We build handling robots. Sack-filling plants are asking us for a six-axis robot arm with a sack gripper; other customers will fit their own tools.

1. Volume: 1,000 a year.
2. Payload 180 kg at the tool flange, with its centre up to 150 mm ahead of the flange and 150 mm off its axis. Reach 2.7 m from the swing axis to the wrist centre.
3. Stations stand all round, so the arm must serve every direction, with no dead sector.
4. With the gripper facing down, 1.8 m from the swing axis, its face must reach any height from 150 to 2,200 mm above the floor.
5. Speed: at least 100 degrees/s on the three main axes and 150 on the three wrist axes.
6. Return to a taught point within 0.1 mm.
7. Tool flange to ISO 9409-1-125-6-M10. The gripper lifts closed paper sacks of up to 50 kg from above. Air at 6 bar is on site; customers' tools also need air and signals brought up the arm.
8. Our control cabinet, with the drives, stands beside the arm and joins it by one plug. Supply: 400 V three-phase, 5 kW.
9. Dusty indoor halls: IP54.
10. Footprint within 1.2 m square; complete machine at most 1,700 kg.
11. The arm is lifted by a fork truck with tines of 140 by 50 mm.
12. If power fails, the load stays up. If control fails at full speed, the main axes are stopped mechanically; parts may be renewed afterwards.
13. Motors and cables are changed on site, with the arm where it stands and without re-teaching.
14. We machine, cut and harden gears, grind round seats (not gear flanks), form sheet, weld, mould and paint. Foundries, forges, extruders and makers of drives and bearings supply us.

The designer's answer:

**What the load asks**

At full reach the payload's centre is 2.75 m from the shoulder: 180 × 9.81 × 2.75 = 4,860 N m. The links add about as much again, so I design for an estimated 9,500 N m at the shoulder. The elbow sees an estimated 3,960 N m. At the wrist the payload's centre is at most 0.40 m from the bend axis: 180 × 9.81 × 0.40 = 710 N m. About the twist axis it asks 180 × 9.81 × 0.15 = 265 N m.

**Decisions**

1. **Link lengths for 2.7 m.** The shoulder stands 325 mm ahead of the swing axis and the lower arm is 1,150 mm long. The forearm runs 1,225 mm out and 300 mm up from the elbow, 1,261 mm in a straight line. The lower arm leans forward 76 degrees at most, so reach is 325 + 1,150 × sin 76° + 1,261 = 2,702 mm.

2. **A pedestal for the top layer.** The gripper's face lies 415 mm below the wrist centre. Standing on the floor, the arm would need 2,457 mm from shoulder to wrist for the 2,200 mm layer, but the stretched links give 2,411. A 750 mm pedestal cuts this to 1,911 mm. It is a 480 mm pipe with four ribs between 30 mm plates, welded. Its top seats are faced afterwards, because welding distorts them.

3. **Over half the shoulder's load on a gas spring.** A gearbox for all 9,500 N m would need about twice the rating, and a counterweight would add mass that the swing must accelerate. A nitrogen spring of 18 kN pushes between turret and arm. Leaning 76 degrees forward it has a lever of 258 mm: 18 × 0.258 = 4.6 kN m, or an estimated 5.9 kN m with the gas compressed to about 23 kN. It also pushes upward when the arm leans back, but with a lever of only 141 mm.

4. **Wrist motors at the elbow.** Three 9.5 kg motors, set 1.16 m further out at the wrist, would add 28.5 × 9.81 × 1.16 = 324 N m to the elbow. Instead they drive three concentric tubes through the forearm. The outer tube turns the roll gearbox; the inner two pass through it to mitre gears for bend and twist. The price is that roll disturbs bend and twist, which the controller must correct.

5. **A hollow swing axis.** A motor on the axis would block the cables. It stands 170 mm off and drives a 112-tooth centre gear with 24 teeth. The cables pass through a 76 mm liner. A free length of 1,040 mm, bowed over the base's floor and then led up the axis, takes the turn mostly as twist.

6. **A stop that lets a whole turn pass.** A fixed block would cost a sector. A lever on the base, pushed 15 degrees either way by a dog under the turret, stops the swing about one degree past 180. Shoulder and elbow have cast lugs and abutments. All three stops use urethane pads that can be renewed.

7. **Gearboxes that are also the joints.** Bought cycloidal reducers bring low play and two angular main bearings each, which carry the joints. Only the bend axis has a further bearing, on the fork's far side. The supplier must confirm their tilting load; about the swing axis the payload alone gives 180 × 9.81 × 3.08 = 5.4 kN m.

8. **Iron, but aluminium for elbow and forearm.** Base, turret, lower arm, wrist body and fork are ductile iron. Elbow housing and forearm are A356, because their weight loads the shoulder at a long lever; the smaller wrist body and fork stay iron, whose stiffness keeps the gears in line. At its slim part, 141 mm outside and 120 inside, the forearm carries about 2.4 kN m, or 18 MPa.

9. **Suction for sacks.** Clamps need room beside each sack. A foam ring open 250 mm across gives, at 30 kPa, 0.049 m² × 30,000 = 1,470 N, three times a 50 kg sack's weight. An ejector at the head makes the vacuum from the site's air.

**Axis by axis: need against supply**

Main motors give 28.4 N m, wrist motors 11.5 N m; losses are left out. With them the main drives are rated at 4,000, 4,600 and 4,200 N m.

- Swing, 166:1: no weight to hold. Motor 4,720 N m, reducer 4,900. With an estimated 2,900 kg m², 125 degrees/s takes 6.9 kJ, or about 1.9 s at the motor's rated torque and, above 1,500 rpm, its rated 4.4 kW.
- Shoulder, 185:1: an estimated 3,600 N m left at full reach, but 5,900 stretched right back. Motor 5,250, reducer 4,900.
- Elbow, 185:1: 3,960 N m. Motor 5,250, reducer 4,400.
- Roll and bend, 113:1: 710 N m plus the hand's own weight. Motor 1,300, reducer 1,000.
- Twist, 80:1: 265 N m. Motor 920, reducer 620.

The fastest motor, the elbow's, turns at 125 / 6 × 185 = 3,850 rpm; all are wound for 4,000.

**Making a thousand a year**

- Large housings: sand castings, milled. The volume repays patterns, but not dies of this size. Cores make them hollow; heavy rings and bosses need risers or chills.
- Gears: turned, hobbed and case-hardened, with ground bores. Flanks stay unground, so each motor gear pair has backlash of 0.1 module.
- Mitre gears: straight teeth, milled and crowned by 0.03 mm, each set with its own shim.
- Shafts, sleeves and cartridges: turned, with ground seats.
- Drive tubes: drawn tube. Their splined couplings centre on turned spigots and are welded 40 mm from the spline, which keeps the heat away.
- Sheet plates, guards and flat covers: laser-cut, bent where needed.
- Bought: motors with brakes and absolute encoders, reducers, gas spring, bearings, seals, ejector and its valve, connectors and screws.

**Cables and hoses**

One socket at the rear carries power, brakes and encoder signals. The bundle rises through the swing axis, loops past the shoulder, climbs a guide outside the gas spring and ends at the elbow. Air and signals go on to a service plate there. The gripper's hose loops over the wrist, with slack for roll and twist.

**Assembly and service**

1. Base with seal, swing reducer, centre gear and stop lever; then turret, cable sleeve and swing motor.
2. Shoulder reducer and motor, lower arm, elbow housing with its reducer, elbow motor.
3. The gear nest, built on the bench; wrist motors, tubes, forearm and roll reducer.
4. Wrist body, fork, bend and twist gears, tool flange.
5. Gas spring, pinned empty and charged in place.
6. Harness, floor and covers.
7. Lift by the fork brackets onto the pedestal's round and diamond pins; fit the gripper.

Cables are renewed through a 160 by 90 mm hand hole in the base. Gauge holes of 6 mm at each joint find its zero again.

**Check against the brief**

1. Volume: processes chosen for 1,000 a year; output to be tested.
2. Reach: 2,702 mm, met. Payload: static torque is within the ratings at full reach, though at the elbow by only 6%, 3,960 against 4,200 N m, on estimated weights that must be confirmed before release. It is missed stretched right back. There an estimated 5,900 N m remains at the shoulder, more than its motor and reducer are rated for, so the controller stops the backward lean at 4,600 N m; the swing serves that side.
3. Every direction: met, 180 degrees each way.
4. Stacking heights: met; at 1.8 m the face goes down to about 50 mm.
5. Speed: the gearing gives at least 115 and 175 degrees/s, but the target is missed when the full load is raised at its longest lever. There the elbow needs 3,960 × 1.75 = 6.9 kW for 100 degrees/s; above 1,500 rpm its motor is held to 4.4 kW, which gives about 64. The shoulder reaches about 70, or 4,400 / 4,600 = 0.96 rad/s, about 55, at the limit of its backward lean, and roll and bend under 145; losses lower all of these. The drives must allow short lifts above rated power; motor heat and the supply's peaks have to be worked out.
6. Return within 0.1 mm: missed from changing sides, to be tested from one. The twist gears and splines have an estimated 2.4 arc minutes of play. The swing's gear backlash gives 0.25 / 140 / 35.6 × 2,702 = 0.14 mm, so the controller approaches each point from one side.
7. Flange: met. The centring bore is the standard's 80 mm, as a standard tool's spigot would not enter one of 63; it leaves no room for spare threads inside the bolt circle. Air and signals: met, at the elbow. Sack grip: to be tested on leaky paper.
8. One plug, 400 V: met. 5 kW: missed in peaks, as two main motors at their rated 4.4 kW already take 8.8. Sharing out 5 kW would slow the arm further, as the elbow's fast lift alone needs 6.9, so the buyer must allow 5 kW as an average, which is to be tested on the real cycle, or the cabinet must store energy for the peaks.
9. IP54: gear rooms and connection box are sealed: to be tested. The base's hollow, where the cables bow, is not: it has a gap round its sheet floor and is open up the 76 mm liner. It holds only sheathed cables, which also run in the open along the arm, so it needs no seal, but the bow's wear in dust is to be tested.
10. 1,060 mm square and an estimated 1,530 kg: met.
11. Fork windows of 163 by 84 mm: met for size. The strength of brackets and bolts isn't shown, and must be worked out for the lifted weight.
12. Power loss: the shoulder brake holds 60 × 185 = 11,100 N m, met even with the spring's gas lost, when full reach asks for 9,500; a brake of 43 N m would hold only 7,955. The charge is still a service check, as the motor cannot lift the full load without it. All three main motors have this brake, so that one spare fits each. Closing at speed, it can load the elbow's reducer with 11,100 N m, 2.5 times its rating, which the supplier must confirm for emergency stops. Holding a sack: missed once the site's air fails too. A site valve that shuts without power would drop it at once, so the gripper has its own valve at the control cabinet, on unswitched air, which only power can shut. An air reserve ahead of this valve has to be worked out from the ejector's use and the time that the sack must hang. Stops: to be tested. A full swing overrun is about 7 kJ and uses up pad and lever; a hard rearward crash can dent the cable hood. Within the pad's 40 mm, 7 kJ means 175 kN on average, so pads, lever, pivot and dog must first be worked out, with the motor still driving; so must the other two stops.
13. Site service: provided for cables and for the swing and wrist motors, but missed for the shoulder's and elbow's. Each motor takes its brake off with it, so shoulder and elbow need locks that hold both ways at whatever angle a dead motor leaves them; their form and strength have to be worked out. For a wrist motor the tool must first be propped. To be tried. Doing without re-teaching isn't shown: 0.01 mm of gauge play at the swing's 283 mm radius moves a point at full reach by 0.1 mm, so the gauges' fit has to be worked out.
14. Own processes: met; no gear flank is ground, and castings, drives and bearings are bought.

Another trade-off: the straight mitre gears will be louder than spiral ones. Still open is the base's cable bow: it flexes as on an estimated 86 mm radius, where 93 is usual, so it must be widened, or the cable's maker confirm its life.

The model that follows has neither the gripper's valve and air reserve nor the shoulder and elbow locks. The reserve and the locks must be worked out before release.

design.py (build123d, millimetres) builds the pieces and their assembly, and ends with product, the parts list, where each made piece names the folder of its shop programs. Its other words: bodies: what moves as one, the first standing still; joins: how the copies of a body hold; joints: a tree, each at 0 in the pose drawn; stops: copies that meet at the end of a range; loops: pins that close a linkage; couples: gears, screws, belts and cables; followers: pushed along until they touch; order: each copy with the way it comes from, and how far; show: about six seconds of the product at work; stands: false if it is held, hung or bolted down; mounted: what a wall, door or bench holds; pushed: stays until it is moved on; yearly: how many are made in a year; spec: the ratings, loads, sizes and flows of such a product; drives: what moves each axis; tools: tool points with their payload; harnesses: wires and cables with their ends, holds and runs, cut to length; tolerances: datums, sizes and fits that matter, by piece. Part 1 of 6:

FILE: design.py
"""Six-axis handling robot, 180 kg at 2.7 m, on its pedestal, with forklift brackets and a vacuum head for sacks."""

import math
from bisect import bisect
from collections import namedtuple
from functools import cache
from itertools import accumulate

from build123d import *


# A side is "+X" to "-Z". A level is measured along its axis; points across it are (y, z), (x, z) or (x, y).
# An outline runs anticlockwise round circles (u, v, radius); a negative radius is a hollow corner.
CENTRE = [(0, 0)]
Facing = namedtuple("Facing", "name side level shape at cored", defaults=(CENTRE, 0))
Pocket = namedtuple("Pocket", "name side level depth shape at cored lead", defaults=(CENTRE, 0, 0))
Holes = namedtuple("Holes", "name side level depth d at kind through sink pitch frame", defaults=("drill", False, None, None, Location()))
BackFace = namedtuple("BackFace", "name side level depth shape at")  # a seat that is cut through its own hole, from the side opposite
Break = namedtuple("Break", "name side level shape at hollow", defaults=(CENTRE, False))  # a chamfer round a face, or round the mouth of a hollow in it
Turned = namedtuple("Turned", "outside inside", defaults=((),))
Spur = namedtuple("Spur", "module teeth start end thinned", defaults=(0.05,))  # each tooth is thinned by this share of its module
Mitre = namedtuple("Mitre", "module teeth front back thinned", defaults=(0.025,))
Pad = namedtuple("Pad", "length thickness")
Stop = namedtuple("Stop", "faces inner pad")  # the angles of two pads' faces about an axis, and the radius of their inner edge
Folded = namedtuple("Folded", "axis start end thickness path")
Motor = namedtuple("Motor", "square circle screw pilot shaft reach flange stator body cap length")
Reducer = namedtuple("Reducer", "side body length output reach spigot flange near far case_screw case_at carrier_screw carrier_at posts sun bore")


def ring(d, angles, at=(0, 0)):
    """Points on a bolt circle, at these angles or so many evenly spaced."""
    angles = [360 * k / angles for k in range(angles)] if isinstance(angles, int) else angles
    return tuple((at[0] + d / 2 * math.cos(math.radians(a)), at[1] + d / 2 * math.sin(math.radians(a))) for a in angles)


def grid(us, vs):
    return tuple((u, v) for u in us for v in vs)


def moved(points, at=(0, 0), turn=0):
    c, s = math.cos(math.radians(turn)), math.sin(math.radians(turn))
    return tuple((at[0] + p[0] * c - p[1] * s, at[1] + p[0] * s + p[1] * c, *p[2:]) for p in points)


def heading(point):
    return math.degrees(math.atan2(point[1], point[0]))


def rect(u0, u1, v0, v1, r=0):
    return ((u0 + r, v0 + r, r), (u1 - r, v0 + r, r), (u1 - r, v1 - r, r), (u0 + r, v1 - r, r))


def inset(outline, wall):
    return tuple((u, v, r - wall) for u, v, r in outline)


def steps(start, *lengths, lead=0.5, bore=False):
    """A turned contour (diameter, z) from steps (diameter, end), with a lead-in on each edge that stands out."""
    way, points = -1 if bore else 1, []
    sizes = [-way * math.inf, *(d for d, _ in lengths), -way * math.inf]
    for before, (d, end), after in zip(sizes, lengths, sizes[2:]):
        points += [(d - 2 * way * lead, start), (d, start + lead)] if way * (d - before) > 7 * lead else [(d, start)]
        points += [(d, end - lead), (d - 2 * way * lead, end)] if way * (d - after) > 7 * lead else [(d, end)]
        start = end
    return points


def relieved(contour, start, end, ramp=2):
    """The contour turned under size between two bearing seats, with a ramp up to each."""
    k = bisect([z for _, z in contour], start)
    d = contour[k][0]
    return [*contour[:k], (d, start), (round(d) - RELIEF, start + ramp), (round(d) - RELIEF, end - ramp), (d, end), *contour[k:]]


def mitre_blank(gear):
    """The contour of a mitre gear whose cone has its apex at the origin: face cone, back cone and rim."""
    cone = gear.module * gear.teeth / math.sqrt(2)
    tip, foot = [(math.sqrt(2) * (cone + h * gear.module), (cone - h * gear.module) / math.sqrt(2)) for h in (1, -1.7)]
    return [(tip[0] * gear.front / tip[1], gear.front), tip, foot, (foot[0], gear.back)]


# ---------------------------------------------------------------- Axes and pose
PEDESTAL_HEIGHT, SHOULDER, ARM_LENGTH, ELBOW_RISE, FOREARM_LENGTH, HAND_LENGTH = 750, (325, 650), 1150, 300, 1225, 225
LEAN, DROOP, BEND = -44, 35, 55  # lower arm from upright, forearm below level, hand from the forearm
LEAN_RANGE, ELBOW_RANGE, BEND_LIMIT = (-60, 76), (-90, 86), 125

# ---------------------------------------------------------------- Shop standards
STOCK, DRAFT, SLIP, SEATED, RELIEF, FLOAT = 3, 1.5, 0.04, 0.01, 0.6, 0.2  # SEATED: k5 or M6, the bearing makers' light press
EDGE_BREAK, CAST_EDGE = 0.5, 1.5  # edges that a hand meets: the chamfer on cut ones, the least radius on cast ones
CROWNING, FLANK_HEIGHTS = 0.03, (-1.25, -0.65, -0.2, 0.25, 0.7, 1.15)  # a mitre's flanks fall away by this at toe and heel; heights in modules
GEAR_SHIM, GEAR_SHIMS, CLIP_SHIMS = 0.5, {17: 24, 35: 45}, {17: 21, 35: 45}  # shims of 0.1 to 0.9 set each mitre; on a pinion shaft, the one at the circlip makes the pair up to 1.0
TIGHT = {16: 0.03, 17: 0.04, 40: 0.06, 50: 0.08, 60: 0.08}  # interference of a ground shaft of that size in its finished bore
PITCH = {3: 0.5, 4: 0.7, 5: 0.8, 6: 1, 8: 1.25, 10: 1.5, 12: 1.75, 16: 2, 20: 2.5, 24: 3}
CLEAR = {3: 3.4, 4: 4.5, 5: 5.5, 6: 6.6, 8: 9, 10: 11, 12: 13.5, 16: 17.5, 20: 22}
HEADS = {3: (5.5, 2.5), 4: (7, 3), 5: (8.5, 4), 6: (10, 5), 8: (13, 6), 10: (16, 8), 12: (18, 10), 16: (24, 14), 20: (30, 17)}  # ISO 4762
KEYS = {14: (5, 2), 17: (5, 2), 20: (6, 2.5), 24: (8, 3), 35: (10, 3), 40: (5, 2), 60: (5, 2)}  # width, height over the shaft: DIN 6885 to 35, smaller in the hollow spindles
KEY_WIDTH, KEY_SEAT, KEY_PLAY, KEY_LENGTH = 5, 3, 0.3, 12
CIRCLIPS = {17: (16.2, 1, 20.8), 35: (33, 1.5, 40.8), 60: (57, 2, 68.6)}  # DIN 471: groove, thickness, outside
BEARINGS = {"6003": (17, 35, 10), "6007": (35, 62, 14), "6803": (17, 26, 5), "6807": (35, 47, 7), "6810": (50, 65, 7), "6912": (60, 85, 13), "22210": (50, 90, 23)}
SHEET, PLATE, HEAVY, BEND_RATIO = 3, 4, 6, 1.25  # thicknesses, and the inner bend radius over the thickness
CORD, RING_DEPTH, RING_WIDTH = 2, 1.6, 2.7  # an O-ring is squeezed by a fifth, and fills three quarters of its groove
GASKET, GASKET_GAP, FOAM_SEAL, FOAM_GAP, FOAM_LEDGE = 1, 0.8, 3, 2, 6  # rubber is squeezed by a fifth, foam by a third
PLUG_D, PLUG_LENGTH, PIPE_THREAD, CLINCH_HOLE = 10, 8, (16.66, 1.337), 8.73  # DIN 906 M10x1; G3/8; self-clinching nut M6
PAD_WIDTH, PAD_SEAT, LONG_PAD, SHORT_PAD = 30, 5, Pad(90, 50), Pad(80, 40)  # a stop is a urethane pad on a cast abutment, and is renewed after a crash
PAD_SCREWS, STOP_LEAD = grid((-15, 15), (0,)), 1  # a lug meets its pad a degree past the end of the range
GAUGE_PIN, GAUGE_PAD, GAUGE_PINS = 6, rect(-8, 8, -28, 28, 3), (-17, 17)  # each axis is zeroed by a gauge in reamed holes on both sides of its joint
GAUGE_SLOT = rect(-4.5, 4.5, -GAUGE_PIN / 2, GAUGE_PIN / 2, 2.5)  # a radial slot leaves the gauge only the angle to find
BLOCK_DOWEL, DOWEL_POSITION = (6, 20), 0.02  # two locate each gauge block; their holes are reamed in one clamping

# ---------------------------------------------------------------- Pedestal
PEDESTAL_PLATE, PEDESTAL_FOOT, PEDESTAL_TOP = 30, rect(-530, 530, -530, 530, 50), rect(-320, 320, -305, 305, 30)
TOP_PLATE, FOOT_SEATS = 28, (rect(-335, -77, -81, 81, 6), rect(92, 298, -81, 81, 6))  # under the feet, where it is faced after welding
COLUMN_D, COLUMN_WALL, COLUMN_HEIGHT = 480, 10, PEDESTAL_HEIGHT - PEDESTAL_PLATE - TOP_PLATE
ANCHOR_D, ANCHORS = 25, [p for p in grid((-485, 0, 485), (-485, 0, 485)) if any(p)]
FOOT_OPENING, TOP_OPENING, FOOT_TOOLING = 400, 300, ring(430, 4)  # inside the column
RIB_THICKNESS, RIB = 20, ((280, 0, 0), (595, 0, 0), (595, 30, 0), (350, COLUMN_HEIGHT, 0), (COLUMN_D / 2, COLUMN_HEIGHT, 0), (COLUMN_D / 2, 40, 0))
RIB_HOLES = {45: (330, 568), 120: (384, 257)}
RIB_NOTCH = 40  # room for the tap and the bolt over each rib

# ---------------------------------------------------------------- Motors and reducers
MAIN_MOTOR = Motor(square=180, circle=200, screw=12, pilot=114.3, shaft=35, reach=55, flange=18, stator=150, body=210, cap=104, length=245)
WRIST_MOTOR = Motor(square=130, circle=145, screw=8, pilot=110, shaft=24, reach=58, flange=12, stator=125, body=185, cap=90, length=222)
SHAFT_SHOULDER, SOCKET_RISE, CORNERS = 12, 12, (45, 135, 225, 315)
MOTOR_LUGS = grid((0,), (-100, -75))  # two M6 in the side that carries the sockets
ARM_BOLTS = ring(305, [90 - 11.25 * k for k in (*range(7), *range(10, 16), *range(17, 23), *range(25, 31))])
SPARE_THREAD = ring(305, [0])
LENS_ANGLES = (30, 150, 270)
LENS_BOLTS = tuple(p for a in LENS_ANGLES for p in moved(grid((76,), (-33, -11, 11, 33)) + grid((95,), (-11, 11)), turn=a))
SWING_REDUCER = Reducer("-Z", body=430, length=133, output=420, reach=40, spigot=296, flange=490, near=93, far=125,
                        case_screw=12, case_at=ring(462, [a + b for a in range(15, 360, 30) for b in (-3, 3)]),
                        carrier_screw=16, carrier_at=ring(350, (0, *range(60, 151, 15), 163, *range(225, 346, 15))), posts=30, sun=140, bore=104)
SHOULDER_REDUCER = Reducer("-Y", body=280, length=122, output=220, reach=6, spigot=130, flange=330, near=28, far=58,
                           case_screw=12, case_at=ARM_BOLTS, carrier_screw=16, carrier_at=ring(170, 12), posts=30, sun=52, bore=0)
ELBOW_REDUCER = Reducer("+Y", body=274, length=112, output=210, reach=4, spigot=110, flange=320, near=85, far=103,
                        case_screw=10, case_at=ring(298, 16), carrier_screw=12, carrier_at=LENS_BOLTS, posts=30, sun=52, bore=0)
ROLL_REDUCER = Reducer("-X", body=156, length=122, output=157, reach=33, spigot=104, flange=188, near=33, far=118,
                       case_screw=8, case_at=ring(172, 16), carrier_screw=10, carrier_at=ring(140, range(15, 360, 30)), posts=30, sun=62, bore=42)
BEND_REDUCER = Reducer("-Y", body=160, length=72, output=126, reach=4, spigot=80, flange=192, near=34, far=48,
                       case_screw=8, case_at=ring(176, range(15, 360, 30)), carrier_screw=10, carrier_at=ring(102, [a + b for a in (0, 120, 240) for b in (-19, 0, 19)]), posts=0, sun=32, bore=0)
TWIST_REDUCER = Reducer("-X", body=128, length=70, output=146, reach=16, spigot=70, flange=rect(-88, 88, -75, 75, 12), near=55, far=66,
                        case_screw=12, case_at=grid((-62, 62), (-61, 61)), carrier_screw=8, carrier_at=ring(108, [a + b for a in (30, 150, 210, 330) for b in (-10, 10)]), posts=30, sun=24, bore=0)
SWING_COLLAR, SWING_SCALLOP, TWIST_COLLAR, SPIGOT_HEIGHT = (468, 62), 30, 150, 4.5
SHOULDER_TAIL, INPUT_SEALS = 272, {ROLL_REDUCER: (80, 8, 6), TWIST_REDUCER: (35, 7, 8)}  # the case beyond its pilot; outside, width and level of the seal in a carrier
FLANGE_DOWEL, FLANGE_DOWEL_AT, DOWEL_PROUD = (8, 16), ring(108, [90]), 6  # pressed into the tool flange on the bench, which spares the reducer's bearings
DOWEL_SLOT = rect(-4.01, 4.01, -6, 6, 3.5)  # in the carrier; radial, so that the dowel only clocks the flange which the spigot centres

# ---------------------------------------------------------------- Base
BASE_D, BASE_HEIGHT, FOOT_HEIGHT, FOOT_RELIEF, FOOT_ROWS, BOX_UNDER = 496, 190, 35, 10, grid((0,), (-177, 177)), 7
BASE_FOOT, BASE_NOSE, BASE_TUNNEL = rect(-325, 290, -250, 250, 40), rect(150, 266, -130, 130, 20), rect(-310, -150, -130, 130, 20)
BOX_BACK, BOX_FRONT, BOX_HALF, BOX_HEIGHT, NOSE_HEIGHT, TUNNEL_HEIGHT, BASE_WALL = -440, -275, 249, 235, 160, 186, 14
FOOT_BOLTS, FOOT_DOWELS = grid((-210, 210), (-210, 210)) + grid((-250, 250), (-160, 160)), ((230, -185), (-230, 185))
FOOT_DOWEL, DIAMOND_SHANK, DIAMOND_HEAD = (20, 60), 17, 25  # one pin is round, and the other a shorter diamond that only clocks the base
DIAMOND_PIN = Turned(steps(-24, (DIAMOND_SHANK + TIGHT[DIAMOND_SHANK], 0), (FOOT_DOWEL[0] - SLIP, DIAMOND_HEAD)))
DIAMOND_FLAT, DIAMOND_ANGLE = rect(6.8, 24, -18, 18, 6.5), 33
BASE_ROOM = [(0, -5), (456, -5), (450, 115, 20), (400, 140, 10), (390, 160, 10), (104, 160), (104, 178), (420, 178), (420, 200), (0, 200)]
BASE_RIB = ((150, 165, 0), (232, 20, 0), (232, 165, 0))
CONNECTOR_PLATE, CONNECTOR_SCREWS = rect(44, 234, 16, 222, 6), grid((54, 224), (26, 119, 212))
BATTERY_PLATE, BATTERY_SCREWS = rect(-234, 40, 16, 222, 6), grid((-224, -97, 30), (26, 212)) + grid((-224, 30), (119,))
BASE_WINDOWS = rect(66, 212, 38, 200, 12), rect(-212, 18, 38, 200, 12)
BOX_COVER, BOX_COVER_SCREWS, BOX_HATCH = rect(-428, -287, -237, -137, 14), grid((-418, -297), (-227, -147)), rect(-406, -309, -223, -151, 12)
BULKHEAD, BULKHEAD_WINDOW = -215, rect(-80, 80, 44, 134, 12)  # a hand hole from the connection box into the hollow of the base
BULKHEAD_PLATE, BULKHEAD_SCREWS, ENTRY_AT, ENTRY_WINDOW = rect(-102, 102, 31, 147, 8), grid((-94, 94), (56, 122)), (-25, 89), 66
BASE_FLOOR_D, BASE_FLOOR_TABS = 446, (rect(-70, 70, -246, 246, 8), rect(-240, 256, -98, 98, 8))  # the harness's loop glides on this sheet
BASE_FLOOR_SCREWS = grid((-50, 50), (-236, 236)) + grid((-228,), (-75, 75))
ENTRY_FRAME, ENTRY_DEPTH, ENTRY_BORE, ENTRY_SCREWS = rect(-50, 50, -42, 42, 8), 17, 41, grid((-41, 41), (-33, 33))
MAIN_SOCKET_AT, BASE_USER_AT, BASE_AIR_AT = (100, 116), grid((150, 188), (176,)) + ((150, 140),), (188, 140)
MAIN_SOCKET_CUT, MAIN_SOCKET_SCREWS = rect(-18, 18, -56, 56, 3), grid((-16, 16), (-65, 65))  # size 24B bulkhead housing
EARTH_LEVEL, EARTH_AT, TERMINAL = BOX_FRONT - BASE_WALL - 10, (185, 90), 1
BOARD_AT, BOARD_SIZE, BOARD_HOLES, STANDOFF = (-100, 150), (110, 70, 1.6), grid((-50, 50), (-30, 30)), 10
BATTERY_AT, BATTERY_EARS = (-150, 70), grid((-40, 40), (0,))
LEVER_AT, LEVER_LEVEL, LEVER_THICKNESS, LEVER = (-400, 0), 256, 30, ((0, 0, 30), (166, 0, 15))
LEVER_SWING, LEVER_PAD, LEVER_ABUTMENT, ABUTMENT_DEPTH = 15, 95, rect(-43, 41, -30, 15), 40  # the pads lie along the lever's flanks
LEVER_DECK, DECK_LEVELS = ((-396, 0, 31), (-367, -112, 8), (-284, -127, 8), (-284, 127, 8), (-367, 112, 8)), (202, 251)  # ties the abutments to the pivot's boss
LEVER_FLANK = LEVER_SWING - math.degrees(math.asin((LEVER[0][2] - LEVER[1][2]) / LEVER[1][0]))
PIVOT_D, PIVOT_SOCKET, PIVOT_SCREW_SEAT, LEVER_EYE, LEVER_PLAY = 40, 32, 20, 27, 0.6  # boss and eye are faced
PIVOT = Turned(steps(-PIVOT_SOCKET, (PIVOT_D - 0.1, LEVER_EYE + LEVER_PLAY), (54, 34)), steps(-PIVOT_SOCKET, (CLEAR[12], PIVOT_SCREW_SEAT), (20, 34), bore=True))
DOG_AT, DOG, DOG_HEIGHT, DOG_SLOT = (255, 0), ((-28, -21, 3.5), (-5, 0, 18), (-28, 21, 3.5)), 72, 8  # its round nose bears on the lever's flank
DOG_HEAD, DOG_HALF, DOG_STEM, DOG_GRIP, DOG_SCREWS = rect(-36, 36, -63, 63, 6), 60, 34, 22, grid((-17, 17), (-42, 42))  # its head is let into the turret's floor
ZERO_BLOCK_AT, ZERO_BLOCK, ZERO_HEIGHT, ZERO_PIN = (-256, -104), rect(-15, 15, -25, 25), 60, (-7, 0)
ZERO_SCREWS, ZERO_DOWELS = grid((-3,), (-15, 15)), grid((9,), (-19, 19))

# ---------------------------------------------------------------- Turret
TURRET_SEAT, FLOOR_UNDER, FLOOR_TOP, SCREW_SEAT, FLOOR_BACK, FLOOR_SIDE = 315, 320, 365, 363.5, -285, -200
FLOOR = ((FLOOR_BACK + 8, FLOOR_SIDE + 8, 8), (270, FLOOR_SIDE + 20, 20), (330, -60, 20), (330, 150, 20), (100, 160, 60), (-110, 160, 60), (FLOOR_BACK + 60, 70, 60))
CHEEK_D, CHEEK_FACE, MOTOR_FACE, MOTOR_WELL = 340, 68, 108, 262
SHOULDER_INLET_LEVEL, SHOULDER_INLET_TURN = 84, 15  # grease goes in between two carrier screws on the motor side, and out through the arm
CHEEK_NECK = ((160, 334, 10), (405, 392, 70), (510, 490, -50), (440, 580, 30), (170, 580, 20))
WING_SIDE = 105  # rows: level, rear, front, far side, fullness
WING = [(322, -255, 440, 232, 4), (400, -250, 470, 250, 4), (480, -225, 456, 255, 4), (560, -178, 452, 250, 3.6), (650, -100, 440, 230, 3.2), (730, 15, 420, 200, 3), (785, 140, 390, 170, 2.6), (808, 235, 360, 148, 2.4)]
WING_ROOM = [(345, -234, 425, 220, 4), (400, -230, 450, 233, 4), (480, -204, 437, 238, 4), (560, -156, 432, 232, 3.6), (650, -74, 420, 211, 3.2), (720, 35, 400, 183, 3), (768, 150, 380, 156, 2.6)]
WING_PORT, WING_PORT_D, WING_BOSSES, WING_PAD_LEVEL = (110, 500), 64, grid((-45, 45), (462,)), 260
WING_PADS = [p for at in WING_BOSSES for p in moved(grid((0,), (-25, 25)), at)]
LOWER_EYE, BOSS_D, PIN_FACE, PIN_D, PIN_DEPTH = (405, 390), 144, -92, 50, 48
# No machine here grinds flanks, so the motor gears have a backlash of 0.1 module, which takes up the quench and the pilots' play
SWING_PINION, CENTRE_GEAR = Spur(2.5, 24, 38, 58), Spur(2.5, 112, 17, 36)
SWING_MOTOR_ANGLE, SWING_MOTOR_LEVEL, GEAR_ROOF = 194, 390, 354
SWING_MOTOR_AT = ring(SWING_PINION.module * (SWING_PINION.teeth + CENTRE_GEAR.teeth), [SWING_MOTOR_ANGLE])[0]
CENTRE_GEAR_SCREWS, SLEEVE_SCREWS = ring(122, 6), ring(124, (60, 120, 250, 310))
SLEEVE_BORE, SLEEVE_PILOT, SLEEVE_GROOVE = 106, 105.9, -8
SLEEVE = Turned([(94, -208), (100, -198), *steps(-199, (100, -12), (SLEEVE_PILOT, SLEEVE_GROOVE), (SLEEVE_BORE - 2 * RING_DEPTH, SLEEVE_GROOVE + RING_WIDTH), (SLEEVE_PILOT, 0), (138, 6))[2:]],
                [(92, -208), (90, -205), (90, 4), (94, 6)])  # a long cone leads the lip seal onto the ground track
LINER_D, LINER_BORE, LINER_ENDS, LINER_FLANGE, LINER_MOUTHS = 90.08, 76, (-216, 16), (100, 6), (6, 10)  # its round mouths keep the harness off the steel
LUG, LUG_ANGLES, LUG_LEVELS = ((160, 0, 0), (210, 4, 4), (203, 20, 10), (150, 68, 0)), (19, 192), (-26, 62)  # a lug's face lies on the x axis
SHOULDER_STOP = Stop((LUG_ANGLES[1] - LEAN_RANGE[0] + STOP_LEAD, LUG_ANGLES[0] - LEAN_RANGE[1] - STOP_LEAD), 184, LONG_PAD)
SHOULDER_BUTTRESS = (309, 355, 0), (370, 355, 0)
LUG_HOLES = ring(400, (LUG_ANGLES[0] + 5, LUG_ANGLES[1] - 5))  # the casting is screwed down by these
MARK_BLOCK, MARK_SEAT, MARK_HEIGHT, MARK_SCREWS = rect(280, 370, 75, 125), 822, 25, grid((300, 350), (100,))
MARK_PIN, MARK_DOWELS = 12, ((288, 85), (362, 115))
FORKLIFT_AT, FORKLIFT_BOLTS = grid((178, -225), (342,)), grid((-38, 38), (0,))
FORKLIFT_SIDES, FORKLIFT_PAD = {"-Y": FLOOR_SIDE, "+Y": 248}, rect(-60, 60, -22, 23, 4)  # one pair for each tine
FORKLIFT_FRAME, FORKLIFT_WINDOW, FORKLIFT_WIDTH = rect(-295, -92, 41, 157, 20), rect(-275, -112, 57, 141, 12), 56
FORKLIFT_EYE, FORKLIFT_EYE_HOLE = ((-272, 152, 8), (-186, 152, 8), (-229, 197, 35)), ((-245, 166, 8), (-213, 166, 8), (-229, 196, 18))
FORKLIFT_WEB = ((-262, 44, 8), (-205, -18, 14), (-90, -30, 16), (-20, -12, 8), (-20, 14, 8), (-70, 60, -30), (-112, 44, 8))
HOOD = Folded("Y", -196, 62, PLATE, [(138, FLOOR_TOP + PLATE / 2), (108, FLOOR_TOP + PLATE / 2), (108, 555), (-20, 640), (-62, 640)])
HOOD_SCREWS, GUARD_SCREWS, GUARD_TIES = grid((126,), (-60, 40)), grid((-50, 20, 90), (342,)), grid((50, 80), (405, 425, 445))
SIDE_GUARD = ((-64, 331, 6), (104, 331, 6), (116, 364, -6), (319, 376, 6), (319, 398, 6), (246, 482, 10), (-22, 634, 6), (-64, 634, 6))
POST, POST_SCREWS, POST_CLAMP = rect(-30, 30, -15, 165, 8), grid((-18, 18), (0,)), (0, 115)
TURRET_POST, ELBOW_POST = (FLOOR_BACK, (-60, 342)), (-182, (162, 75))

# ---------------------------------------------------------------- Lower arm; rows: along, rear, front, near, far, fullness
ARM_PARTING, ARM_WALL = -10, 15
ARM_ROWS = [(40, -168, 168, -72, 60, 5), (140, -164, 148, -76, 62, 4.5), (200, -158, 134, -78, 64, 4.2), (245, -154, 127, -78, 100, 4.2), (320, -150, 120, -78, 100, 3.8),
            (480, -148, 114, -78, 98, 3.4), (620, -148, 113, -79, 92, 3.4), (720, -148, 113, -82, 66, 3.4), (800, -149, 114, -92, 46, 3.2), (880, -151, 118, -114, 34, 3),
            (970, -154, 128, -132, 28, 2.8), (1040, -152, 137, -102, 33, 3.2), (1090, -148, 142, -78, 36, 3.6), (1150, -143, 143, -72, 36, 3.6)]
SHOULDER_RIM, ELBOW_RIM, ELBOW_SEAT, ARM_BOLT_SEAT, LENS_FLOOR = 65, 40, -28, -62, -66
SHOULDER_HUB = [(0, -82), (270, -82), (353, -66, 20), (357, ARM_PARTING), (353, SHOULDER_RIM + STOCK), (0, SHOULDER_RIM + STOCK)]
ELBOW_HUB = [(0, -82), (296, -82, 38), (301, ARM_PARTING), (298, ELBOW_RIM + STOCK), (0, ELBOW_RIM + STOCK)]
LENS = ((70, -56, 7), (84, -30, 14), (84, -8, 24), (84, 8, 24), (84, 30, 14), (70, 56, 7))
ELBOW_STOP, ELBOW_STOP_LEVELS, ELBOW_LUG = Stop((-136, -100), 200, SHORT_PAD), (45, 125), ((160, 0, 0), (226, 4, 4), (219, 22, 10), (138, 90, 0))
ELBOW_BUTTRESS, ELBOW_WEB = ((-98, 912, 14), (-78, 908, 14)), ((-140, 978, 9), (-40, 925, 9))  # the web ties the stop's post to the arm's other wall
ELBOW_PIN, ARM_GAUGE = ring(2 * ELBOW_STOP.inner + PAD_WIDTH + 4, [sum(ELBOW_STOP.faces) / 2])[0], (0, MARK_SEAT + MARK_PIN - SHOULDER[1])
UPPER_EYE = (0, 705)
CORE_HOLES, CORE_HOLE_D, CORE_COVER_D, CORE_SCREWS = (("-Y", -81, (-15, 400)), ("+Y", 102, (-15, 540))), 100, 130, ring(116, CORNERS)  # the far one lies on the flat, not on the slope above it
ARM_PLUGS = ((-105, -30), (-95, 55), (-30, ARM_LENGTH + 10))  # grease ports
ARM_TOOLING = ((-110, 15), (-90, -5), (-90, -65))  # the casting is held by these, which are plugged afterwards
GUIDE_FACE, GUIDE_LIP, GUIDE_HALF = -215, -237, 54
GUIDE = Folded("Z", 235, 850, PLATE, [(-GUIDE_HALF, GUIDE_LIP), (-GUIDE_HALF, GUIDE_FACE + PLATE / 2), (GUIDE_HALF, GUIDE_FACE + PLATE / 2), (GUIDE_HALF, GUIDE_LIP)])

# ---------------------------------------------------------------- Balancer; levels from the middle of the eyes
BALANCER_PLANE, EYE_D, EYE_HALF, EYE_NECK, EYE_SEAT = -145, 142, 46, 85, 11
CAP_SCREWS, PIN_SCREWS = ring(104, 12), ring(28, 3)
BALANCER_PIN = Turned(steps(-PIN_DEPTH + 2, (PIN_D + TIGHT[PIN_D], 0), (60, 42), (PIN_D + SEATED, 64.5), lead=1))
EYE_CAP = steps(-34, (90 - SLIP, 0), (118, 9), lead=1)
LOWER_CAP, UPPER_CAP = Turned(EYE_CAP, [(81, -34), (80, -33.5), (80, 0), (0, 0)]), Turned(EYE_CAP, steps(-34, (80, 9), bore=True))
PIN_PLATE, GUIDE_POST = Turned(steps(0, (60, 8))), Turned(steps(0, (60, 54), lead=1))
ROD_D, ROD_FOOT, ROD_REACH, PISTON, GAS_BORE, GLAND, STROKE, OVERRUN = 36, 96, 490, 30, 70, 40, 290, 3
BARREL = [(84, EYE_NECK), (84, 97), (58, 99), (58, 122), (92, 150)]
ROD_TUBE_D, ROD_TUBE_BORE, ROD_TUBE_LENGTH = 100, 94, 435
ROD_TUBE = Turned(steps(0, (ROD_TUBE_D, ROD_TUBE_LENGTH)), [*steps(0, (ROD_FOOT + FLOAT, 40), (ROD_TUBE_BORE, ROD_TUBE_LENGTH), bore=True)[:-2], (ROD_TUBE_BORE, ROD_TUBE_LENGTH)])

# ---------------------------------------------------------------- Elbow
ELBOW_FACE, ELBOW_FAR, HEAD_BACK, HEAD_FRONT, HEAD_WALL = 44, 205, 172, 318, 16
ELBOW_RIM_D, ELBOW_OUTLINE = 346, ((0, 0, 177), (170, 150, 140), (272, 305, 36), (214, 305, 36), (148, 196, -30))
HEAD_SECTIONS = [(190, 274, 30), (225, 274, 48), (260, 274, 80), (296, 268, 128)]  # level, across, corner radius
HEAD_PLATE, HEAD_RING, HEAD_RIBS, HEAD_TOP = rect(-140, 140, -140, 140, 26), 272, (266, 296), 453
HEAD_BLEND, HEAD_BLEND_D, HEAD_BLEND_AT = 36, 18, (180, 170)  # rounds the corner where the head's back stands out from the near face
FOREARM_AXIS = (0, ELBOW_RISE)
ELBOW_LUGS = (ELBOW_STOP.faces[1] + ELBOW_RANGE[1] + STOP_LEAD, ELBOW_STOP.faces[0] + ELBOW_RANGE[0] - STOP_LEAD)
GAUGE_EAR = (ELBOW_STOP_LEVELS[1] + 6, ELBOW_STOP_LEVELS[1] + 26)
WHEELS = {"twist": Spur(2, 56, 191, 205), "bend": Spur(2, 56, 207, 221), "roll": Spur(2, 56, 223, 237)}
WHEEL_BORES, PINION_TEETH, MOTOR_ANGLES = {"twist": 17, "bend": 40, "roll": 60}, 40, {"twist": 135, "bend": 225, "roll": 45}
PINIONS = {axis: Spur(w.module, PINION_TEETH, w.start - 1 - HEAD_BACK, w.end + 1 - HEAD_BACK) for axis, w in WHEELS.items()}
WRIST_MOTOR_AT = {axis: ring(w.module * (w.teeth + PINION_TEETH), [MOTOR_ANGLES[axis]], FOREARM_AXIS)[0] for axis, w in WHEELS.items()}
SPLINES = {"twist": Spur(1, 14, 425, 448), "bend": Spur(1, 33, 384, 409), "roll": Spur(1, 58, 342, 367)}
SPINDLES = {  # the rear bearings lie beyond the wheels, whose press fit would squeeze their seats; thin outer rings are a push fit, JS6
    "twist": Turned(relieved(steps(WHEELS["twist"].start, (17 + TIGHT[17], WHEELS["twist"].end), (19.5, 236), (17 + SEATED, 409), (16.2, 410.1), (17 + SEATED, 413), (11, 425), (15.8, 448)), 242, 403)),
    "bend": Turned(relieved(steps(WHEELS["bend"].start, (40 + TIGHT[40], WHEELS["bend"].end), (44, 235), (38.5, 255), (35 + SEATED, 367), (33, 368.6), (35 + SEATED, 372), (30, 384), (34.8, 409)), 263, 359),
                   [(27, WHEELS["bend"].start), (27, 235.5), *steps(235.5, (26, 241), (23, 404), (26, 409), bore=True)[1:]]),
    "roll": Turned(relieved(steps(WHEELS["roll"].start, (60 + TIGHT[60], WHEELS["roll"].end), (66, 262), (60 + SEATED, 313), (57, 315.15), (60 + SEATED, 330), (55, 342), (59.8, 367)), 276, 299),
                   [(48, WHEELS["roll"].start), (48, 254.5), *steps(254.5, (47, 262), (43, 360), (47, 367), bore=True)[1:]])}
GEAR_CARRIER, GEAR_CARRIER_SCREWS = Turned(steps(262, (100, 296), (130 - SLIP, HEAD_FRONT), (160 - SLIP, 326)), steps(262, (85 - SEATED, 275), (78, 300), (85 - SEATED, 326), bore=True)), ring(145, 6)
SERVICE_AT, SERVICE_PLATE, SERVICE_WINDOW = (225, 120), ((0, -32, 48), (0, 32, 48)), ((0, -28, 34), (0, 28, 34))
SERVICE_SCREWS, SERVICE_SOCKETS, SERVICE_AIR = ((0, -71), (0, 71), (-41, 0), (41, 0)), ((-14, -16), (14, 12), (-6, 42)), (0, -46)
SERVICE_ENTRY, SERVICE_ENTRY_D, SERVICE_ENTRY_LEVEL = (163, 222), 34, 181
SERVICE_LEVEL, SERVICE_BOSS = ELBOW_FAR + 4, inset(SERVICE_PLATE, -1)
CORE_MARK, CORE_MARK_D = (205, 100), 70
SERVICE_LINES = {"user": ("24x0.14 robot cable", 7.6, (0, -9)), "bus": ("4x0.25 screened robot cable", 5.2, (-9, -3)),  # kind, size and place in the grommet
                 "sensor": ("8x0.14 robot cable", 5, (9, -3)), "air": ("PU hose 12x8", 12, (0, 7.5))}
MOTOR_SIDE = WRIST_MOTOR_AT["twist"][0] - WRIST_MOTOR.square / 2
MOTOR_GUARD = Folded("X", -62, 108, HEAVY, [(GUIDE_FACE + HEAVY / 2, 202), (GUIDE_FACE + HEAVY / 2, 392), (MOTOR_SIDE - HEAVY / 2, 392), (MOTOR_SIDE - HEAVY / 2, 355)])
GUARD_WINDOW = rect(-44, 62, 256, 330, 5)
CABLE_BRACKET = Folded("X", -66, 108, HEAVY, [(GUIDE_FACE + HEAVY / 2, 74), (GUIDE_FACE + HEAVY / 2, 196), (MOTOR_SIDE - HEAVY / 2, 196), (MOTOR_SIDE - HEAVY / 2, 245)])

# ---------------------------------------------------------------- Forearm; levels from the elbow's axis
FOREARM_END, WRIST_FACE = 912, -195
FOREARM_SKIN = [(262, HEAD_FRONT - STOCK), (261, 342, 3), (168, 343, 20), (163, 505, 60), (141, 535, 60), (138, 866, 20), (186, 884, 5), (188, FOREARM_END + STOCK)]
FOREARM_CORE = [(144, HEAD_FRONT - STOCK), (142, 500, 40), (120, 535, 40), (114, FOREARM_END + STOCK)]
FOREARM_SCREWS, FOREARM_SCREW_SEAT = ring(244, [a + 12 * k for a, n in ((0, 1), (90, 3), (180, 1), (270, 3)) for k in range(-n, n + 1)]), 332
ROLL_PORTS, ROLL_PORT_TURN = (899, 0), 11.25  # between the reducer's screws
FOREARM_GAUGE, WRIST_GAUGE = (897, -98), (-183, -88)  # along and level
FOREARM_PAD, FOREARM_PAD_LEVEL, FOREARM_PAD_HOLES = rect(400, 460, -28, 28, 8), 87, grid((412, 448), (-16, 16))
HOSE_BOSSES, HOSE_RISES = ((470, 88), (845, 78)), (0, 90)  # along and level, and how steeply the hose leaves
TUBES = {"roll": (65, 56, 330, 893), "bend": (40, 31, 372, 1033), "twist": (22, 12, 413, 992)}  # outside, bore, between shoulders
TUBE_FLOAT = 0.8  # at each end, so that a tube is never pinched between its shoulders
COUPLING, COUPLING_SPLINE, SPLINE_LEAD = 95, 55, 1  # a plain skirt keeps the weld's heat from the spline, which centres on its flanks and takes molybdenum paste
TUBE_SPIGOTS, SPIGOT_LAP = {"roll": 61, "bend": 36, "twist": 18}, 12  # each end of a tube is turned to centre in its coupling's skirt, and backs the weld
WELD_BEVEL = 1.5  # filled, and dressed flush; both steels are low in carbon, and need no temper

# ---------------------------------------------------------------- Wrist; levels from its centre
WRIST_FLANGE = [(0, WRIST_FACE - STOCK), (167, WRIST_FACE - STOCK), (166, -170, 3), (118, -169, 3), (94, -140), (0, -140)]
WRIST_NECK, BARREL_D, BARREL_NEAR, BARREL_FAR = rect(-53, 52, -48, 48, 34), 136, -58, 56
BIG_MITRE, SMALL_MITRE = Mitre(3, 24, 28, 42), Mitre(2.5, 18, 16, 26.5)
PINION_SHAFTS = {
    "bend": Turned(mitre_blank(BIG_MITRE) + [(42, 42)] + relieved(steps(42, (42, 50 - GEAR_SHIM), (35 + SEATED, 173 + GEAR_SHIM), (33, 174.6 + GEAR_SHIM), (35 + SEATED, 192), (30, 204), (34.8, 229))[2:], 65, 158),
                   steps(28, (35, 38), (28, 46), (23, 224), (26, 229), bore=True)),
    "twist": Turned(mitre_blank(SMALL_MITRE) + [(22, 26.5), (22, 28 - GEAR_SHIM)]
                    + relieved(steps(26.5, (22, 28 - GEAR_SHIM), (17 + SEATED, 229 + GEAR_SHIM), (16.2, 230.1 + GEAR_SHIM), (17 + SEATED, 233), (11, 245), (15.8, 268))[4:], 48, 223))}
PINION_SPLINES = {"bend": SPLINES["bend"]._replace(start=204, end=229), "twist": SPLINES["twist"]._replace(start=245, end=268)}
PINION_CARTRIDGE, PINION_CARTRIDGE_SCREWS = Turned(steps(50, (74, 85), (78 - SLIP, 180), (102, 185)), steps(50, (62, 64), (55, 159), (62, 185), bore=True)), ring(91, CORNERS)
MITRE_SHAFT = Turned(mitre_blank(SMALL_MITRE) + [(22, 26.5)] + steps(26.5, (22, 30 - GEAR_SHIM), (17 + SEATED, 89.5))[2:])
BEND_GEAR = Turned(mitre_blank(BIG_MITRE) + [(36, 42)] + steps(42, (36, 52 - GEAR_SHIM))[2:], steps(28, (20, 52 - GEAR_SHIM), bore=True))
TWIST_GEAR = Turned(mitre_blank(SMALL_MITRE) + [(24, 26.5)] + steps(26.5, (24, 30 - GEAR_SHIM))[2:], steps(16, (14, 30 - GEAR_SHIM), bore=True))
TRANSFER, IDLER = Spur(1.5, 28, 78, 90, 0.035), Spur(1.5, 42, 78, 90, 0.035)
IDLER_AT = (TRANSFER.module * (TRANSFER.teeth + IDLER.teeth) / 2, 0)
STUB_AT = (2 * IDLER_AT[0], 0)
CARTRIDGE_D, CARTRIDGE_GROOVE, CARTRIDGE_SCREWS, CARTRIDGE_FLAT = 50, 61, grid((0,), (-32, 32)), 26
MITRE_CARTRIDGE = Turned(steps(30, (CARTRIDGE_D + SEATED, CARTRIDGE_GROOVE), (CARTRIDGE_D - 2 * RING_DEPTH, CARTRIDGE_GROOVE + RING_WIDTH), (CARTRIDGE_D + SEATED, 70), (78, 76)),
                         steps(30, (35 - SEATED, 40), (30, 65.9), (35, 76), bore=True))
BEARING_SPACER = Turned(steps(40, (22, 66), lead=0.3), steps(40, (17.2, 66), lead=0.3, bore=True))  # takes the end screw's force from inner ring to inner ring
IDLER_PIN = Turned(steps(59, (16 + TIGHT[16], 70), (22, 80), (17 - SEATED, 89.5)))  # the inner ring stands still, and is a clamped push fit
IDLER_GRIP = 0.02  # N6: the outer ring turns under its load, and its press fit alone holds the gear on
NEAR_CHEEK, FAR_CHEEK, GEAR_FLOOR, FORK_FRONT, FORK_HALF, COVER_D = (-92, -62), (58, 100), 70, 137, 75, 224
FORK_CLIP = (112, 80)
FORK_BRIDGE = ((81, -10, 10), (120, -58, 10), (FORK_FRONT + STOCK, -68, 0), (FORK_FRONT + STOCK, 68, 0), (120, 58, 10), (81, 10, 10))
FORK_FLANGE = ((122, -62, 12), (FORK_FRONT + STOCK, -74, 0), (FORK_FRONT + STOCK, 74, 0), (122, 62, 12))
GEAR_CASE = ((0, 0, 50), (118, -28, 14), (118, 28, 14))
GEAR_COVER, GEAR_COVER_THICKNESS = ((0, 0, 74), (122, -50, 14), (122, 50, 14)), 5
GEAR_COVER_SCREWS = ring(126, (90, 150, 210, 270)) + grid((64,), (-56, 56)) + grid((127,), (-48, 48))  # the front pair presses the narrow land beside the twist reducer
COVER_SKIN = [(COVER_D, NEAR_CHEEK[0] + STOCK), (COVER_D - 2, -127, 3), (194, -130, 6), (162, -147, 12), (0, -147), (0, -140), (156, -140, 6), (196, -120, 4), (198, NEAR_CHEEK[0] + STOCK)]
COVER_SCREWS, COVER_SCREW_SEAT = ring(210, [22.5 + 45 * k for k in range(8)]), -122
SMALL_WASHER, LARGE_WASHER = (26, CLEAR[6], SHEET), (44, CLEAR[8], 5)

# ---------------------------------------------------------------- Tool flange, ISO 9409-1-125-6-M10, and gripper
FLANGE_THICKNESS = 22
TOOL_FLANGE = Turned(steps(-FLANGE_THICKNESS, (160, 0), lead=1), steps(-FLANGE_THICKNESS, (TWIST_REDUCER.spigot, -17), (40, -8), (80, 0), bore=True))
ADAPTER_SIZE, ADAPTER_WALL, ADAPTER_CORNER, ADAPTER_SCREWS, HEAD_SCREWS = (40, 100, 200), 6, 8, ring(125, (60, 120, 240, 300)), grid((-32, 32), (-24, 24))
EJECTOR_SIZE, EJECTOR_END = (55, 204, 124), 6
EJECTOR_INLET, EJECTOR_FITTING = (94, 0), 20
EJECTOR_PLATE, EJECTOR_PLATE_THICKNESS, EJECTOR_PLATE_SCREWS = rect(-112, 112, -78, 78, 4), 5, grid((-88, 88), (-44, 44))
EJECTOR_SPIGOT, SUCTION_PORT, SUCTION_SEAT, SEALING_RING = 56, 50, 8, (10, 6.2, 1)
SUCTION_D, SUCTION_ROOF_D, SUCTION_HEIGHT, SUCTION_ROOF, SUCTION_MOUTH, FOAM_HEIGHT = 310, 308, 70, 10, 250, 20

# ---------------------------------------------------------------- Harness clamps: side, level, place, way of the bundle
AIR_FITTING, AIR_PORT, HOSE_FITTING = 20, 13, 11  # lengths inside and outside a plate, and of the fitting for the gripper's hose
CLAMP_BORE, CLAMP_WIDTH, CLAMP_EARS, HOSE_D = 34, 30, grid((0,), (-34, 34)), 6
OTHER_CLAMP_BORES = {"wing": 42, "post": 38, "elbow post": 26}
CLAMPS = {"wing": ("-Y", WING_SIDE, (-130, 545), 0), "post": ("-X", FLOOR_BACK - HEAVY, moved([POST_CLAMP], TURRET_POST[1])[0], 0),
          "guard rear": ("-Y", FLOOR_SIDE - HEAVY, (-30, 425), 0), "guard front": ("-Y", FLOOR_SIDE - HEAVY, (215, 455), 35),
          "guide low": ("-Y", GUIDE_FACE, (0, 326), 90), "guide high": ("-Y", GUIDE_FACE, (0, 640), 90),
          "bracket": ("-Y", GUIDE_FACE, (-16, 102), 106), "elbow post": ("+X", ELBOW_POST[0], moved([POST_CLAMP], ELBOW_POST[1])[0], 0)}


def clamp_holes(name, depth, through=True):
    side, level, at, turn = CLAMPS[name]
    return Holes("harness clamp", side, level, depth, 6, moved(CLAMP_EARS, at, turn), "tap", through)


def pilot(name, side, level, depth, d, at=CENTRE, cored=0, sealed=True):
    """The bore for a spigot, with a step for an O-ring at its mouth."""
    bore = d + round(d / 6000, 2)  # milled, as the boring head ends at 100, and so given the mill's scatter as play
    if not sealed:
        return [Pocket(name, side, level, depth, bore, at, cored, 0.5)]
    return [Pocket(name, side, level - sign(side) * RING_DEPTH, depth - RING_DEPTH, bore, at, cored, 0.5), Pocket(f"{name} seal", side, level, RING_DEPTH, d + 2 * RING_WIDTH, at, cored)]


def grease_ports(name, side, level, depth, at):
    """Threads for plugs; in a thick wall a smaller way leads on from them."""
    if depth <= 27:
        return [Holes(name, side, level, depth, PLUG_D, at, "tap", True, pitch=1)]
    return [Holes(name, side, level, 14, PLUG_D, at, "tap", pitch=1), Holes(name, side, level, depth, 6 if depth < 80 else 8.5, at)]


def pad_outline(pad):
    return rect(-pad.length / 2, pad.length / 2, -PAD_WIDTH / 2, PAD_WIDTH / 2, 3)

def pad_holes(seats):
    return [Holes("stop pad", "+Z", 0, 14, 6, PAD_SCREWS, "tap", frame=place) for place in seats]


def gauge_hole(side, level, at, depth=10, **more):
    return Holes("zero gauge", side, level, depth, GAUGE_PIN, at, "ream", **more)


def gauge_slot(side, level, at, radial):
    return Pocket("zero gauge", side, level, 8, moved(GAUGE_SLOT, turn=heading(radial)), [at])


def dowel_holes(name, side, level, at):
    return Holes(name, side, level, BLOCK_DOWEL[1] / 2 + 2, BLOCK_DOWEL[0], at, "ream")


def motor_bolts(motor, at=(0, 0)):
    return ring(motor.circle, CORNERS, at)


# ================================================================ Features
def way(side):
    return Vector(*(float(side[-1] == axis) for axis in "XYZ")) * (-1 if side[0] == "-" else 1)


def sign(side):
    return -1 if side[0] == "-" else 1


def spot(side, level, at=(0, 0)):
    return Vector({"X": (level, at[0], at[1]), "Y": (at[0], level, at[1]), "Z": (at[0], at[1], level)}[side[-1]])


def plane_at(side, level):
    """The sketch plane across that side's axis."""
    u, v = spot(side, 0, (1, 0)), spot(side, 0, (0, 1))
    return Plane(spot(side, level), u, u.cross(v))


def seat(side, level, at=(0, 0), turn=0):
    """The place of a piece whose z points to that side."""
    return Plane(spot(side, level, at), spot(side, 0, ring(2, [turn])[0]), way(side)).location


def sketch(shape):
    """A circle of that diameter, or an outline of tangent lines and arcs."""
    with BuildSketch(mode=Mode.PRIVATE) as drawn:
        if isinstance(shape, (int, float)):
            Circle(shape / 2)
        else:
            runs = []
            for a, b in zip(shape, (*shape[1:], shape[0])):
                out = math.degrees(math.atan2(b[1] - a[1], b[0] - a[0]) - math.acos((a[2] - b[2]) / math.dist(a[:2], b[:2])))
                runs.append([Vector(ring(2 * c[2], [out], c)[0]) for c in (a, b)])
            with BuildLine():
                for (start, end), (following, _) in zip(runs, runs[1:] + runs[:1]):
                    Line(start, end)
                    if (following - end).length > 1e-6:
                        TangentArc(end, following, tangent=end - start)
            make_face()
    face = drawn.face()
    return face if face.normal_at().Z > 0 else -face


def slab(side, start, end, shape, at=CENTRE, edge=0, foot=0, draft=0):
    """A sketch extruded from one level to another at each place; edge rounds its far end and foot its near end."""
    with BuildPart(mode=Mode.PRIVATE) as part:
        face, along = plane_at(side, start) * sketch(shape), spot(side, end - start).normalized()
        extrude(face if face.normal_at().dot(along) > 0 else -face, abs(end - start), taper=draft)
        for radius, k in ((edge, -1), (foot, 0)):
            if radius:
                fillet(part.faces().sort_by(Axis((0, 0, 0), along))[k].edges(), radius)
    return [Pos(spot(side, 0, p)) * part.solid() for p in at]


def spun(side, contour, at=CENTRE):
    """A closed contour (diameter, level, and a corner radius if any) revolved about that side's axis at each place."""
    with BuildPart(mode=Mode.PRIVATE) as part:
        axis, radial = spot(side, 1), spot(side, 0, (0, -1))
        with BuildSketch(Plane((0, 0, 0), radial, radial.cross(axis))) as section:
            with BuildLine():
                Polyline([(p[0] / 2, p[1]) for p, q in zip(contour, [*contour[1:], contour[0]]) if p[:2] != q[:2]], close=True)
            make_face()
            for d, level, radius in (p for p in contour if len(p) > 2):
                fillet(section.vertices().sort_by_distance((d / 2, level, 0))[0], radius)
        revolve(axis=Axis((0, 0, 0), axis))
    return [Pos(spot(side, 0, p)) * part.solid() for p in at]


def tube(side, start, end, outside, inside, at=CENTRE):
    return spun(side, [(inside, start), (outside, start), (outside, end), (inside, end)], at)


def cut(solids):
    add(solids, mode=Mode.SUBTRACT)


def blend(casting, radius, *places):
    """Rounds the inside corners whose middles lie nearest to these places."""
    fillet([min(casting.edges(), key=lambda edge: (edge @ 0.5 - Vector(place)).length) for place in places], radius)


def add_blended(casting, bosses, radius):
    """Adds bosses, and rounds the corners where they meet the casting."""
    for boss in bosses:
        skin, box = casting.part.shells()[0], boss.bounding_box()
        add(boss)
        near = [edge for edge in casting.edges() if (edge @ 0.5 - box.center()).length < box.diagonal / 2]
        fillet([edge for edge in near if boss.distance_to(edge @ 0.5) < 0.01 and skin.distance_to(edge @ 0.5) < 0.01], radius)


def turn(profile, side="Z"):
    """Adds the turned blank."""
    inside = list(profile.inside) or [(0, profile.outside[0][1])]
    closing = [] if inside[-1][0] else [(0, profile.outside[-1][1])]
    add(spun(side, [*profile.outside, *closing, *inside[::-1]]))


def burr(edge):
    """What a chamfer takes off that edge, at each of its places."""
    under, out = edge.level - sign(edge.side) * 2 * EDGE_BREAK, (-2 if edge.hollow else 2) * EDGE_BREAK
    if not isinstance(edge.shape, tuple):
        return spun(edge.side, [(edge.shape - out, edge.level), (edge.shape + out, edge.level), (edge.shape + out, under)], edge.at)
    square = slab(edge.side, under, edge.level, edge.shape)[0]
    with BuildPart(mode=Mode.PRIVATE) as broken:
        add(square)
        chamfer(broken.faces().sort_by(Axis((0, 0, 0), way(edge.side)))[-1].edges(), EDGE_BREAK)
    return [Pos(spot(edge.side, 0, p)) * (square - broken.solid()) for p in edge.at]


def machine(features):
    """Cuts faces, pockets, holes and chamfers, in the order given."""
    for f in features:
        down = lambda depth: f.level - sign(f.side) * depth
        if isinstance(f, Facing):
            cut(slab(f.side, f.level, down(-STOCK - 1), f.shape, f.at))
        elif isinstance(f, Holes):
            mouth = [(f.sink[0], f.level), (f.sink[0], down(f.sink[1])), (f.d, down(f.sink[1]))] if f.sink else [(f.d, f.level)]
            cut([f.frame * hole for hole in spun(f.side, [(0, f.level), *mouth, (f.d, down(f.depth)), (0, down(f.depth))], f.at)])
        elif isinstance(f, Break):
            cut(burr(f))
        elif isinstance(f, Pocket) and f.lead:
            cut(spun(f.side, [(0, f.level), (f.shape + 2 * f.lead, f.level), (f.shape, down(f.lead)), (f.shape, down(f.depth)), (0, down(f.depth))], f.at))
        else:
            cut(slab(f.side, f.level, down(f.depth), f.shape, f.at))


def lug(outline, face, back):
    """A stop lug with its face at that angle; its back lies anticlockwise (1) or clockwise (-1) of it."""
    return moved([(u, back * v, r) for u, v, r in outline[::back]], turn=face)


def abutment(stop, at, *buttress):
    """The outline of the block behind a stop's two pads, which runs on to the corners of its buttress."""
    reach, behind = stop.inner + PAD_WIDTH + 4, stop.pad.thickness
    first = moved([(stop.inner, behind, 0), (reach, behind, 0)], at, stop.faces[0])
    second = moved([(reach, -behind, 0), (stop.inner, -behind, 0)], at, stop.faces[1])
    return (*first, *buttress, *second)


def pad_seats(stop, level, at):
    """The places of the two pads on an abutment."""
    middles = [moved([(stop.inner + PAD_WIDTH / 2, back * stop.pad.thickness)], at, face)[0] for face, back in zip(stop.faces, (1, -1))]
    return [Plane(spot("Y", level, middle), way("Y"), spot("Y", 0, ring(2, [face + turn])[0])).location for middle, face, turn in zip(middles, stop.faces, (-90, 90))]


def half_tooth(module, count, radius, thinner):
    """Half the angle that a 20 degree involute tooth takes up at that radius."""
    base, involute = module * count / 2 * math.cos(math.radians(20)), lambda a: math.tan(a) - a
    return (math.pi / 2 - thinner) / count + involute(math.radians(20)) - involute(math.acos(min(base / radius, 1)))


def tooth_outline(gear, over=0.0):
    """The outline of a spur gear's teeth, with a tooth on +x."""
    pitch = gear.module * gear.teeth / 2
    root, tip = pitch - 1.25 * gear.module, pitch + gear.module + over
    low = max(root, pitch * math.cos(math.radians(20)))
    on = lambda k, flank, r: (*ring(2 * r, [360 * k / gear.teeth + flank * math.degrees(half_tooth(gear.module, gear.teeth, r, gear.thinned))])[0], gear.start)
    edges = []
    for k in range(gear.teeth):
        for flank in (-1, 1):
            edges.append(Edge.make_three_point_arc(*(on(k, flank, r) for r in (low, 0.55 * low + 0.45 * tip, tip))))
            edges += [Edge.make_line(on(k, flank, root), on(k, flank, low))] if low > root else []
        edges += [Edge.make_line(on(k, -1, tip), on(k, 1, tip)), Edge.make_line(on(k, 1, root), on(k + 1, -1, root))]
    return Wire(edges)


def tip_d(gear):
    return gear.module * (gear.teeth + 2)


def cut_spline(spline):
    """Cuts the gaps between a spline's teeth."""
    gaps = Face(Wire.make_circle(tip_d(spline) / 2 + 1, Plane.XY.offset(spline.start)), [tooth_outline(spline, over=0.1)])
    extrude(gaps, spline.end - spline.start, dir=(0, 0, 1), mode=Mode.SUBTRACT)


def spur_blank(gear, inside, hub=None):
    """A spur gear before hobbing; its hub, if it has one, is as long as the bore."""
    before = steps(inside[0][1], (hub, gear.start), (tip_d(gear), gear.end))[:3] if hub else []
    beyond = steps(gear.start, (tip_d(gear), gear.end), (hub, inside[-1][1]))[-3:] if inside[-1][1] > gear.end else []
    return Turned([*before, (tip_d(gear), gear.start), (tip_d(gear), gear.end), *beyond], inside)


def turn_spur(blank, gear):
    """Adds a spur gear: its turned body, and the rim of teeth round it."""
    under = tip_d(gear) - 5 * gear.module
    turn(blank._replace(outside=[(min(d, under), level) for d, level in blank.outside]))
    extrude(Face(tooth_outline(gear), [Wire.make_circle(under / 2 - 0.4, Plane.XY.offset(gear.start))]), gear.end - gear.start, dir=(0, 0, 1))


def mitre_flank(gear, height, share):
    """A point of the flank beside the gap on +x: so many modules over the pitch cone, and at that share of the way from apex to heel."""
    cone, count = gear.module * gear.teeth / math.sqrt(2), gear.teeth * math.sqrt(2)
    r, toe = cone + height * gear.module, gear.front * math.sqrt(2) / cone
    half = math.pi / count - half_tooth(gear.module, count, r, gear.thinned)
    rise, eased = r * math.cos(half) - cone, CROWNING * ((2 * share - 1 - toe) / (1 - toe)) ** 2
    return Vector((cone + rise) / math.sqrt(2), r * math.sin(half), (cone - rise) / math.sqrt(2)) * share + Vector(0, eased, 0)


def cut_mitre(gear):
    rows = [[mitre_flank(gear, height, share) for height in FLANK_HEIGHTS] for share in (0.55, 0.82, 1.1)]
    sections = []
    for row in rows:
        other = [Vector(p.X, -p.Y, p.Z) for p in row[::-1]]
        sections.append(Wire([Edge.make_spline(row), Edge.make_line(row[-1], other[0]), Edge.make_spline(other), Edge.make_line(other[-1], row[0])]))
    gap = Solid.make_loft(sections)
    cut([Rot(0, 0, 360 * k / gear.teeth) * gap for k in range(gear.teeth)])


def key_ridge(d, start, end, play=0.0):
    """A key standing on a shaft along z, or with play the keyway in its hub."""
    width, height = KEYS[d]
    return slab("Z", start, end, rect(d / 4, d / 2 + height + play, -width / 2, width / 2))


def key_seat(d, middle):
    half = (KEY_LENGTH - KEY_WIDTH) / 2
    return Pocket("key seat", "+X", d / 2 + 1, KEY_SEAT + 1, ((0, middle - half, KEY_WIDTH / 2), (0, middle + half, KEY_WIDTH / 2)))


def bent(sheet):
    """The section of a sheet that is bent along its path, which is the middle of its thickness."""
    path, half, middle = [Vector(p) for p in sheet.path], sheet.thickness / 2, (BEND_RATIO + 0.5) * sheet.thickness

    def right_side(points):
        ways = [(b - a).normalized() for a, b in zip(points, points[1:])]
        out = [points[0] + Vector(ways[0].Y, -ways[0].X) * half, points[-1] + Vector(ways[-1].Y, -ways[-1].X) * half]
        bends = [(p + (b - a) * (middle / abs(a.cross(b).Z)), math.copysign(middle, a.cross(b).Z) + half) for p, a, b in zip(points[1:], ways, ways[1:])]
        return [(p.X, p.Y, r) for p, r in [(out[0], 0), *bends, (out[1], 0)]]

    return (*right_side(path), *right_side(path[::-1]))


def fold(sheet):
    add(slab(sheet.axis, sheet.start, sheet.end, bent(sheet)))


def section(x, y0, y1, z0, z1, n, mid):
    """A casting's outline across its length, widest at mid and drafted from there; n is 2 for an ellipse and 6 for nearly square."""
    y, half, edges = (y0 + y1) / 2, (y1 - y0) / 2, []
    for high in (z1 - mid, z0 - mid):
        if abs(high) < 1e-6:
            edges.append(Edge.make_line((x, y1, mid), (x, y0, mid)))
            continue
        lean = math.tan(math.radians(2 * DRAFT)) * abs(high)
        turns = [k * math.pi / 400 for k in range(401)]
        rise = [abs(math.sin(t)) ** (2 / n) if 0 < k < 400 else 0 for k, t in enumerate(turns)]
        fine = [Vector(x, y + (half - lean * r) * math.copysign(abs(math.cos(t)) ** (2 / n), math.cos(t)), mid + high * r) for t, r in zip(turns, rise)]
        run = [0, *accumulate((b - a).length for a, b in zip(fine, fine[1:]))]
        spots = [(bisect(run, s := run[-1] * k / 12) - 1, s) for k in range(1, 12)]
        points = [fine[0], *(fine[i] + (fine[i + 1] - fine[i]) * ((s - run[i]) / (run[i + 1] - run[i])) for i, s in spots), fine[-1]]
        ways = [Vector(0, -lean, up * high).normalized() * (run[-1] / 12) for up in (1, -1)]
        edges.append(Edge.make_spline(points, ways, parameters=list(range(13)), scale=False))
    return Wire(edges)
